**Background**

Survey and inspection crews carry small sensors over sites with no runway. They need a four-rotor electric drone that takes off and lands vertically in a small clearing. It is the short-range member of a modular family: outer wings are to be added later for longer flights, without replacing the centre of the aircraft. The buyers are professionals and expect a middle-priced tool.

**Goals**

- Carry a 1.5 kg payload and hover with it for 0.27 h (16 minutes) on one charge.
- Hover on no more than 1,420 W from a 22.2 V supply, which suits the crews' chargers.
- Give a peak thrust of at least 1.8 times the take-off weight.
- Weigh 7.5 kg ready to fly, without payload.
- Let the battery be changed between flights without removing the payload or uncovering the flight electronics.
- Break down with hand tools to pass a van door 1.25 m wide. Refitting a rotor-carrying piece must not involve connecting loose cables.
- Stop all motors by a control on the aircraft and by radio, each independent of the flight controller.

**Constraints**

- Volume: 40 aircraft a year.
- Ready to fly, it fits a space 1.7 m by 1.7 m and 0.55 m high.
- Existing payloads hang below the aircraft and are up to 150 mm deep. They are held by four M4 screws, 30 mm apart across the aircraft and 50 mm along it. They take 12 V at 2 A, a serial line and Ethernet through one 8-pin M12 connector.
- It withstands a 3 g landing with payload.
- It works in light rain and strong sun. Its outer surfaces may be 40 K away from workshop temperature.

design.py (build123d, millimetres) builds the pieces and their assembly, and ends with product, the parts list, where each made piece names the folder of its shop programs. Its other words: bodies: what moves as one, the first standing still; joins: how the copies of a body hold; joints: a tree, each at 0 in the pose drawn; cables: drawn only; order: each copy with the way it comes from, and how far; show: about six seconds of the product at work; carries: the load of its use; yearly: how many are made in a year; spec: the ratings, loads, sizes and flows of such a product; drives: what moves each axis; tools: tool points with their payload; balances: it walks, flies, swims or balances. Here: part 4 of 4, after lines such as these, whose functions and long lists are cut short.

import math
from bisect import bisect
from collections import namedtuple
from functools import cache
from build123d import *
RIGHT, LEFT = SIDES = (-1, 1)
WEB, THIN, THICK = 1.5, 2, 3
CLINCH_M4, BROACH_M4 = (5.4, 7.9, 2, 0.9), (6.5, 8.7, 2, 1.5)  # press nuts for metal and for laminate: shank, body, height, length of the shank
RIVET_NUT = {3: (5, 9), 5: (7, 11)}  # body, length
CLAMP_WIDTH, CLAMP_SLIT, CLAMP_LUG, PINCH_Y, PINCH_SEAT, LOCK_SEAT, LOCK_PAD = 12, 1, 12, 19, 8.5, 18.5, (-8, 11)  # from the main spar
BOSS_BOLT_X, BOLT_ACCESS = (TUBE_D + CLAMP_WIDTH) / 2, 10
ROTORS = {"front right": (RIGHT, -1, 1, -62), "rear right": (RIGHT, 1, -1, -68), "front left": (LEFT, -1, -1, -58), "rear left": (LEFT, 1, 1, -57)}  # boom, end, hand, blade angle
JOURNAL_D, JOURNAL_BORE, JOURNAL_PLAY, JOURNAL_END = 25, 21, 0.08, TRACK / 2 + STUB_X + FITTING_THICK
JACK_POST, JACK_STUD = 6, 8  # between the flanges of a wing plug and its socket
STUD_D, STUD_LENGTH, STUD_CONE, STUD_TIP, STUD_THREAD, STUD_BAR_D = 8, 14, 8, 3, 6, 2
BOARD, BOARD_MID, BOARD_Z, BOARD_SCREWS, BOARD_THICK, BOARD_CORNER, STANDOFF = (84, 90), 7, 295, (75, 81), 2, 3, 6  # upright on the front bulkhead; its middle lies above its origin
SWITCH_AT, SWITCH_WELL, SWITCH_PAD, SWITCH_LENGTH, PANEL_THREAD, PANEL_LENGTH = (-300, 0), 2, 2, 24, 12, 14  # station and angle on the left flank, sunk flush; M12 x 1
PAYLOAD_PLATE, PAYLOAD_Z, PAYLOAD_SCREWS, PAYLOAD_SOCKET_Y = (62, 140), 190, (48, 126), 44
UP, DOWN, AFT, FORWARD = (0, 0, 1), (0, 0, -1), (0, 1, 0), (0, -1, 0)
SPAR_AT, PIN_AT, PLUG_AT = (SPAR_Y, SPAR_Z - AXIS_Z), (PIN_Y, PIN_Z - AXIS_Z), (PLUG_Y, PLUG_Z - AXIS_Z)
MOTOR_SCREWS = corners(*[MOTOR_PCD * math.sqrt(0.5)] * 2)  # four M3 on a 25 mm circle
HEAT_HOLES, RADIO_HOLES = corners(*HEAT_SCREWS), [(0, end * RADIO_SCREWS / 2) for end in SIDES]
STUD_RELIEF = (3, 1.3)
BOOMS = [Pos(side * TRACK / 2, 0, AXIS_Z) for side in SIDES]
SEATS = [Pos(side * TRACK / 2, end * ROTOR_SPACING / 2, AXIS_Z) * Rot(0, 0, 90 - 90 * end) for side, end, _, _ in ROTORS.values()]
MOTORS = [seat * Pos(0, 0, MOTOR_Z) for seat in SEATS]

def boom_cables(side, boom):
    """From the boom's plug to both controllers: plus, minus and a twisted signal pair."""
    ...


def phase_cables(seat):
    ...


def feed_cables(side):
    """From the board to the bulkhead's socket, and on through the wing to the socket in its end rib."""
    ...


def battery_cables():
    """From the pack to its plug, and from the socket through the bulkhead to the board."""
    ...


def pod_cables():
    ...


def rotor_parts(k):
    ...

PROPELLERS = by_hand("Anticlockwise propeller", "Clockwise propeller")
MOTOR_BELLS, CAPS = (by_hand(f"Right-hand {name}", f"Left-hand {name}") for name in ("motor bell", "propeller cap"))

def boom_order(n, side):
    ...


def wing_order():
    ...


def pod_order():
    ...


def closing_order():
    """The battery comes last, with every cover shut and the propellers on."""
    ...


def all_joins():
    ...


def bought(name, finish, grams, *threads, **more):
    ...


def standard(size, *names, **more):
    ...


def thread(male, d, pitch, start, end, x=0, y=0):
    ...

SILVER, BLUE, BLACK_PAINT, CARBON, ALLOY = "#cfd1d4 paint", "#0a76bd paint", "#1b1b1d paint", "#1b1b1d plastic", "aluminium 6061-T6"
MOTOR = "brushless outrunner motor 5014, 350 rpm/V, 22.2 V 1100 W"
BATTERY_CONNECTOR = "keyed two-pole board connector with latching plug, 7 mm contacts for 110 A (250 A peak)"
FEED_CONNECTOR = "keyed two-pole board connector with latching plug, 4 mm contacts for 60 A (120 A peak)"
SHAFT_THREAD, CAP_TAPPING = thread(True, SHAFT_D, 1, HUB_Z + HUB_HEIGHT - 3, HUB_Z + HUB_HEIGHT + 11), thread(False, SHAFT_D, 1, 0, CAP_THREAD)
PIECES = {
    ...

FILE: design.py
    "Motor base": bought(MOTOR, BLACK_PAINT, 24, *[thread(False, 3, 0.5, 0, 5, x, y) for x, y in MOTOR_SCREWS]),
    "Motor stator": bought(MOTOR, "steel", 72),
    "Motor windings": bought(MOTOR, "copper", 42),
    "Motor bearing": bought(MOTOR, "steel", 2.6),
    "Motor bearing ring": bought(MOTOR, "steel", 1.2),
    "Motor clip": bought(MOTOR, "blackened steel", 0.2),
    "Right-hand motor bell": bought(MOTOR, BLACK_PAINT, 64, SHAFT_THREAD),
    "Left-hand motor bell": bought(MOTOR, BLACK_PAINT, 64, {**SHAFT_THREAD, "left": True}),
    "Anticlockwise propeller": bought("carbon propeller 20 x 8, anticlockwise", CARBON, 58, material="carbon fibre"),
    "Clockwise propeller": bought("carbon propeller 20 x 8, clockwise", CARBON, 58, material="carbon fibre"),
    "Speed controller": bought("potted brushless speed controller 22.2 V (25.2 V charged) 60 A, sensorless, with active braking and limits for current and speed", "black plastic", 38),
    "Wing plug": bought("hybrid cable plug with flange and strain relief, two 5 mm contacts for 60 A (120 A peak) and 4 signal contacts", "black plastic", 13),
    "Boom plug": bought("hybrid blind-mate plug that floats 0.5 mm in its flange, two 5 mm contacts for 60 A (120 A peak) and 4 signal contacts", "black plastic", 14),
    "Module socket": bought("hybrid socket with flange, two 5 mm contacts for 60 A (120 A peak) and 4 signal contacts", "black plastic", 12),
    "Battery terminal": bought(BATTERY_CONNECTOR, "yellow plastic", 8),
    "Battery lead plug": bought(BATTERY_CONNECTOR, "yellow plastic", 9),
    "Feed terminal": bought(FEED_CONNECTOR, "yellow plastic", 4),
    "Feed plug": bought(FEED_CONNECTOR, "yellow plastic", 4),
    "Bulkhead grommet": bought("rubber grommet for a 14 mm hole in a 3 mm panel", "black rubber", 0.4, material="rubber"),
    "Lead grommet": bought("oval rubber grommet for a 17 x 13 hole in a 3 mm panel", "black rubber", 0.4, material="rubber"),
    "Battery": bought("lithium polymer battery pack 6S 22.2 V 22 Ah 25C, with 150 A slow fuse, protection board and thermistor", "#30343c plastic", 2600),
    "Battery pad": bought("self-adhesive anti-slip pad 90 x 24", "black rubber", 3, material="rubber"),
    "Battery strap": bought("hook-and-loop webbing strap 20 mm", "red fabric", 8, material="fabric"),
    "Battery socket": bought("anti-spark battery socket with flange, two 7 mm contacts for 110 A (250 A peak)", "yellow plastic", 18),
    "Battery plug": bought("anti-spark blind-mate battery plug that floats 0.5 mm in its flange, two 7 mm contacts for 110 A (250 A peak)", "yellow plastic", 18),
    "Flight controller": bought("flight controller 5 V 2.5 W with gyroscopes, accelerometers and barometer", "#2f3237 plastic", 42),
    "Satellite receiver": bought("satellite receiver and compass with antenna, 5 V 0.5 W", "black plastic", 26),
    "Data radio": bought("encrypted data and video radio 900 MHz with serial and Ethernet ports and stub antenna, in a metal case that is cooled through its base, 5 V 4 W", "black anodised aluminium", 24,
                         *[thread(False, 3, 0.5, 0, 5, x, y) for x, y in RADIO_HOLES]),
    "Command receiver": bought("command receiver 2.4 GHz with stub antenna, its own regulator and a normally open stop contact, 22.2 V (7 to 36 V) 0.5 W", "black plastic", 14),
    "Payload socket": bought("payload socket M12 with 8 pins: 12 V 2 A, serial and Ethernet", "black plastic", 6, thread(True, PANEL_THREAD, 1, 0, PANEL_LENGTH)),
    "Arming switch": bought("sealed key switch 12 mm, arm-off-stop with spring return to off, 36 V 0.5 A", "black plastic", 10, thread(True, PANEL_THREAD, 1, 0, -PANEL_LENGTH)),
    "Stop lamp": bought("sealed panel lamp 12 mm, red, readable in sunlight, 36 V 20 mA", "red plastic", 6, thread(True, PANEL_THREAD, 1, 0, -PANEL_LENGTH)),
    "Panel nut": bought("connector lock ring M12 x 1", "aluminium", 0.6, thread(False, PANEL_THREAD, 1, 0, 2.5)),
    "Hatch gasket": bought("self-adhesive closed-cell foam gasket 2.4 mm, cut to shape", "black foam", 2, material="foam"),
    "Nose gasket": bought("self-adhesive closed-cell foam gasket 2.4 mm, cut to shape", "black foam", 0.3, material="foam"),
    "Door gasket": bought("self-adhesive closed-cell foam gasket 2.4 mm, cut to shape", "black foam", 2, material="foam"),
    "Saddle gasket": bought("self-adhesive closed-cell foam tape 8 x 1.5", "black foam", 0.4, material="foam"),
    "Standoff": bought("hexagon standoff M3 x 6, male-female", "aluminium", 0.5, thread(True, 3, 0.5, 0, -6), thread(False, 3, 0.5, STANDOFF, STANDOFF - 5)),
    "Jack post": bought("hexagon standoff M3 x 6, male-female, with an 8 mm stud", "stainless steel", 1.3, thread(True, 3, 0.5, 0, -JACK_STUD), thread(False, 3, 0.5, JACK_POST, JACK_POST - 5)),
    "Damper": bought("hollow silicone damper ball 11 x 10 for 2 mm plates, 0.4 N/mm", "black silicone", 0.5, material="silicone"),
    "Longeron nut": bought("knurled blind rivet nut M5 with flush head", "zinc steel", 1.6, thread(False, 5, 0.8, -3, -RIVET_NUT[5][1])),
    "Deck nut": bought("knurled blind rivet nut M3 with flush head", "zinc steel", 0.8, thread(False, 3, 0.5, -3, -RIVET_NUT[3][1])),
    "Gimbal nut": bought("broaching nut M4 with knurled shank, for laminate", "stainless steel", 1, thread(False, 4, 0.7, -BROACH_M4[3], BROACH_M4[2])),
    "Tray screw": bought("captive knurled screw M4 x 8, flat head", "aluminium", 2.5, thread(True, 4, 0.7, 0, -8)),
    "Nose screw": bought("knurled thumb screw M4 x 6, tall head", "aluminium", 4.5, thread(True, 4, 0.7, 0, -6)),
    "Plug screw": bought("captive knurled thumb screw M3 x 6, tall head", "aluminium", 1.9, thread(True, 3, 0.5, 0, -6)),
    **standard("INSERT M3x5", "Radio insert", "Cover insert", "Fitting insert", "Plug insert", "Hardpoint insert", "Heat plate insert"),
    **standard("INSERT M4x6", "Tail insert", "Tang insert", "Payload insert", "Door insert"), **standard("CLINCH M4", "Nose nut"),
    **standard("ISO4032 M3", "Post nut", "Connector nut"), **standard("ISO4032 M4", "Stud nut"),
    **standard("ISO7380 M3x6", "Board screw", "Radio screw", "Heat plate screw"), **standard("ISO7380 M3x10", "Deck screw"), **standard("ISO7380 M3x6", "Cover screw", finish="blackened steel"),
    **standard("ISO7380 M3x8", "Hardpoint screw", "Connector screw"), **standard("ISO7380 M4x8", "Payload screw"), **standard("ISO10642 M3x8", "Fitting screw"),
    **standard("ISO4762 M3x8", "Motor screw"), **standard("ISO4762 M4x16", "Tail screw"), **standard("ISO4762 M4x12", "Tang screw"),
    **standard("ISO4762 M4x8", "Leg screw", "Lock screw"), **standard("ISO4762 M5x16", "Wing bolt"), **standard("ISO4762 M5x20", "Boss bolt"),
}
PIECES["Right-hand propeller cap"]["threads"] = [CAP_TAPPING]
PIECES["Left-hand propeller cap"]["threads"] = [{**CAP_TAPPING, "left": True}]
PIECES["Guide stud"]["threads"] = [thread(True, 4, 0.7, -STUD_RELIEF[1], -STUD_THREAD)]
PIECES["Boom boss"]["threads"] = [*(thread(False, 5, 0.8, SPAR_AT[1] + CLAMP_SLIT / 2, SPAR_AT[1] + CLAMP_LUG, side * BOSS_BOLT_X, PINCH_Y) for side in SIDES),
                                  *(thread(False, 4, 0.7, SPAR_AT[1] - LOCK_SEAT, SPAR_AT[1] - JOURNAL_D / 2, side * BOSS_BOLT_X) for side in SIDES)]

product = {
    "name": "Modular VTOL drone, four-rotor build",
    "yearly": 40,
    "pieces": PIECES,
    "bodies": {"airframe": ["Fore body-1"], **{f"{name} rotor": [*rotor_parts(k), PROPELLERS[k - 1], CAPS[k - 1]] for k, name in enumerate(ROTORS, 1)}},
    # The data radio lies on its plate in heat paste, which isn't listed
    # The hatch screw and the thumb screws have a nylon patch, and all other screws thread locker; neither is listed, nor the clips that keep the screws of the drawer and the wing plugs
    "joins": all_joins(),
    "joints": [{"name": name, "type": "hinge", "on": "airframe", "moves": f"{name} rotor", "at": list(motor.position), "axis": [0, 0, ROTORS[name][2]]} for name, motor in zip(ROTORS, MOTORS)],
    # Direct drive: 0.027 N m an ampere. Hover takes 0.67 N m at 3970 rpm for 26 N; full throttle gives 1.33 N m at 5540 rpm and 50 A, for 50 N.
    # The controllers are set to stop at 5540 rpm and 50 A, so that a charged pack gives no more. The caps are tightened to 5 N m.
    "drives": [{"joint": name, "by": [f"Motor stator-{k}", MOTOR_BELLS[k - 1]], "rated": 0.8, "peak": 1.33, "speed": 5540 * 6, "brake": False} for k, name in enumerate(ROTORS, 1)],
    "tools": [{"on": "Payload plate-1", "at": [0, 0, PAYLOAD_Z - THIN], "payload_kg": 1.5}],
    "balances": True,
    # Battery rail, 22.2 V (25.2 V charged), 62 A in hover and 200 A for seconds: battery with its fuse, 8 AWG pair, anti-spark plug on the drawer (the isolator), keyed latching plug at J1, shunts.
    # Drive rail: from the battery rail through the MOSFETs Q1 to Q8 on the board, which lose 0.7 W in hover.
    #   Each boom, 30 A and 100 A: keyed latching plug at J2 or J3, 10 AWG pair, bulkhead socket, screwed wing plug, blind-mate socket, boom plug.
    #   Each motor, 15 A and 50 A: 12 AWG pair to its 60 A controller, three phase leads. No brake or encoder: the controller brakes and senses by the windings.
    #   Stop lamp: fuse F5, board J9 (2 pins).
    # 5 V 3 A, fuse F1, regulator U1, board J4 (6 pins): flight controller, with the current and voltage signals; it feeds the satellite receiver by its cable.
    # Battery rail, fuse F4, board J8 (5 pins): command receiver, which has its own regulator; its cable to the flight controller carries signals only.
    # 5 V 3 A, fuse F2, regulator U2, board J5 (2 pins): data radio, whose serial cable goes to the flight controller. On its finned plate it runs about 25 K over the outside air.
    # 12 V 2 A, fuse F3, regulator U3, board J6 (4 pins): payload socket, which also has a serial cable to the flight controller and an Ethernet cable to the data radio.
    # Throttle: flight controller, one signal cable a side through the same connectors, a twisted pair to each controller.
    # Stop: a latch on the board holds the MOSFETs on. The key switch (J7, 3 pins) sets it; the key or the command receiver's stop contact (J8) resets it without the flight controller.
    #   The contact closes on the stop command only, not when the link is lost; an open lead changes nothing in flight. Drawing the battery out by 10 mm cuts every rail.
    # The looms run in braided sleeve, are tied to each frame, and have a service loop behind each connector; these and the small plugs aren't drawn
    "cables": [*battery_cables(), *pod_cables(), *(c for side, boom in zip(SIDES, BOOMS) for c in (*feed_cables(side), *boom_cables(side, boom))), *(c for seat in SEATS for c in phase_cables(seat))],
    "order": [*pod_order(), *wing_order(), *boom_order(1, RIGHT), *boom_order(2, LEFT), *closing_order()],
    "show": [{"move": dict(zip(ROTORS, turns)), "seconds": seconds, "steady": steady} for turns, seconds, steady in (
        ((360, 360, 360, 360), 1.5, False),  # arm and spin up
        ((1440, 1440, 1440, 1440), 1.5, True),  # hover
        ((2340, 2700, 2340, 2700), 1.5, True),  # pitch forward: the rear pair runs faster
        ((3600, 3600, 3240, 3960), 1.5, True))],  # yaw: one diagonal runs faster
    "carries": [{"on": ["Payload plate-1"], "newtons": 15}],
    # With plastic skins it weighs 8.6 kg, and its harness 0.4 kg more. Power, endurance and loads are worked out for that, at 10.5 kg with the payload.
    # The rotors lift twice that weight: about 40 MPa in the main spar and the boom tubes. A full pitch command twists each wing half by 0.7 degrees at most. The loads are those of a 3 g landing.
    "spec": {"grams": 7500, "volts": 22.2, "watts": 1420, "run_hours": 0.27,
             "loads": [{"on": seat, "newtons": n, "way": list(DOWN)} for seat, n in (("Payload plate-1", 45), ("Battery-1", 78), ("Main spar-1", 190))]},
}
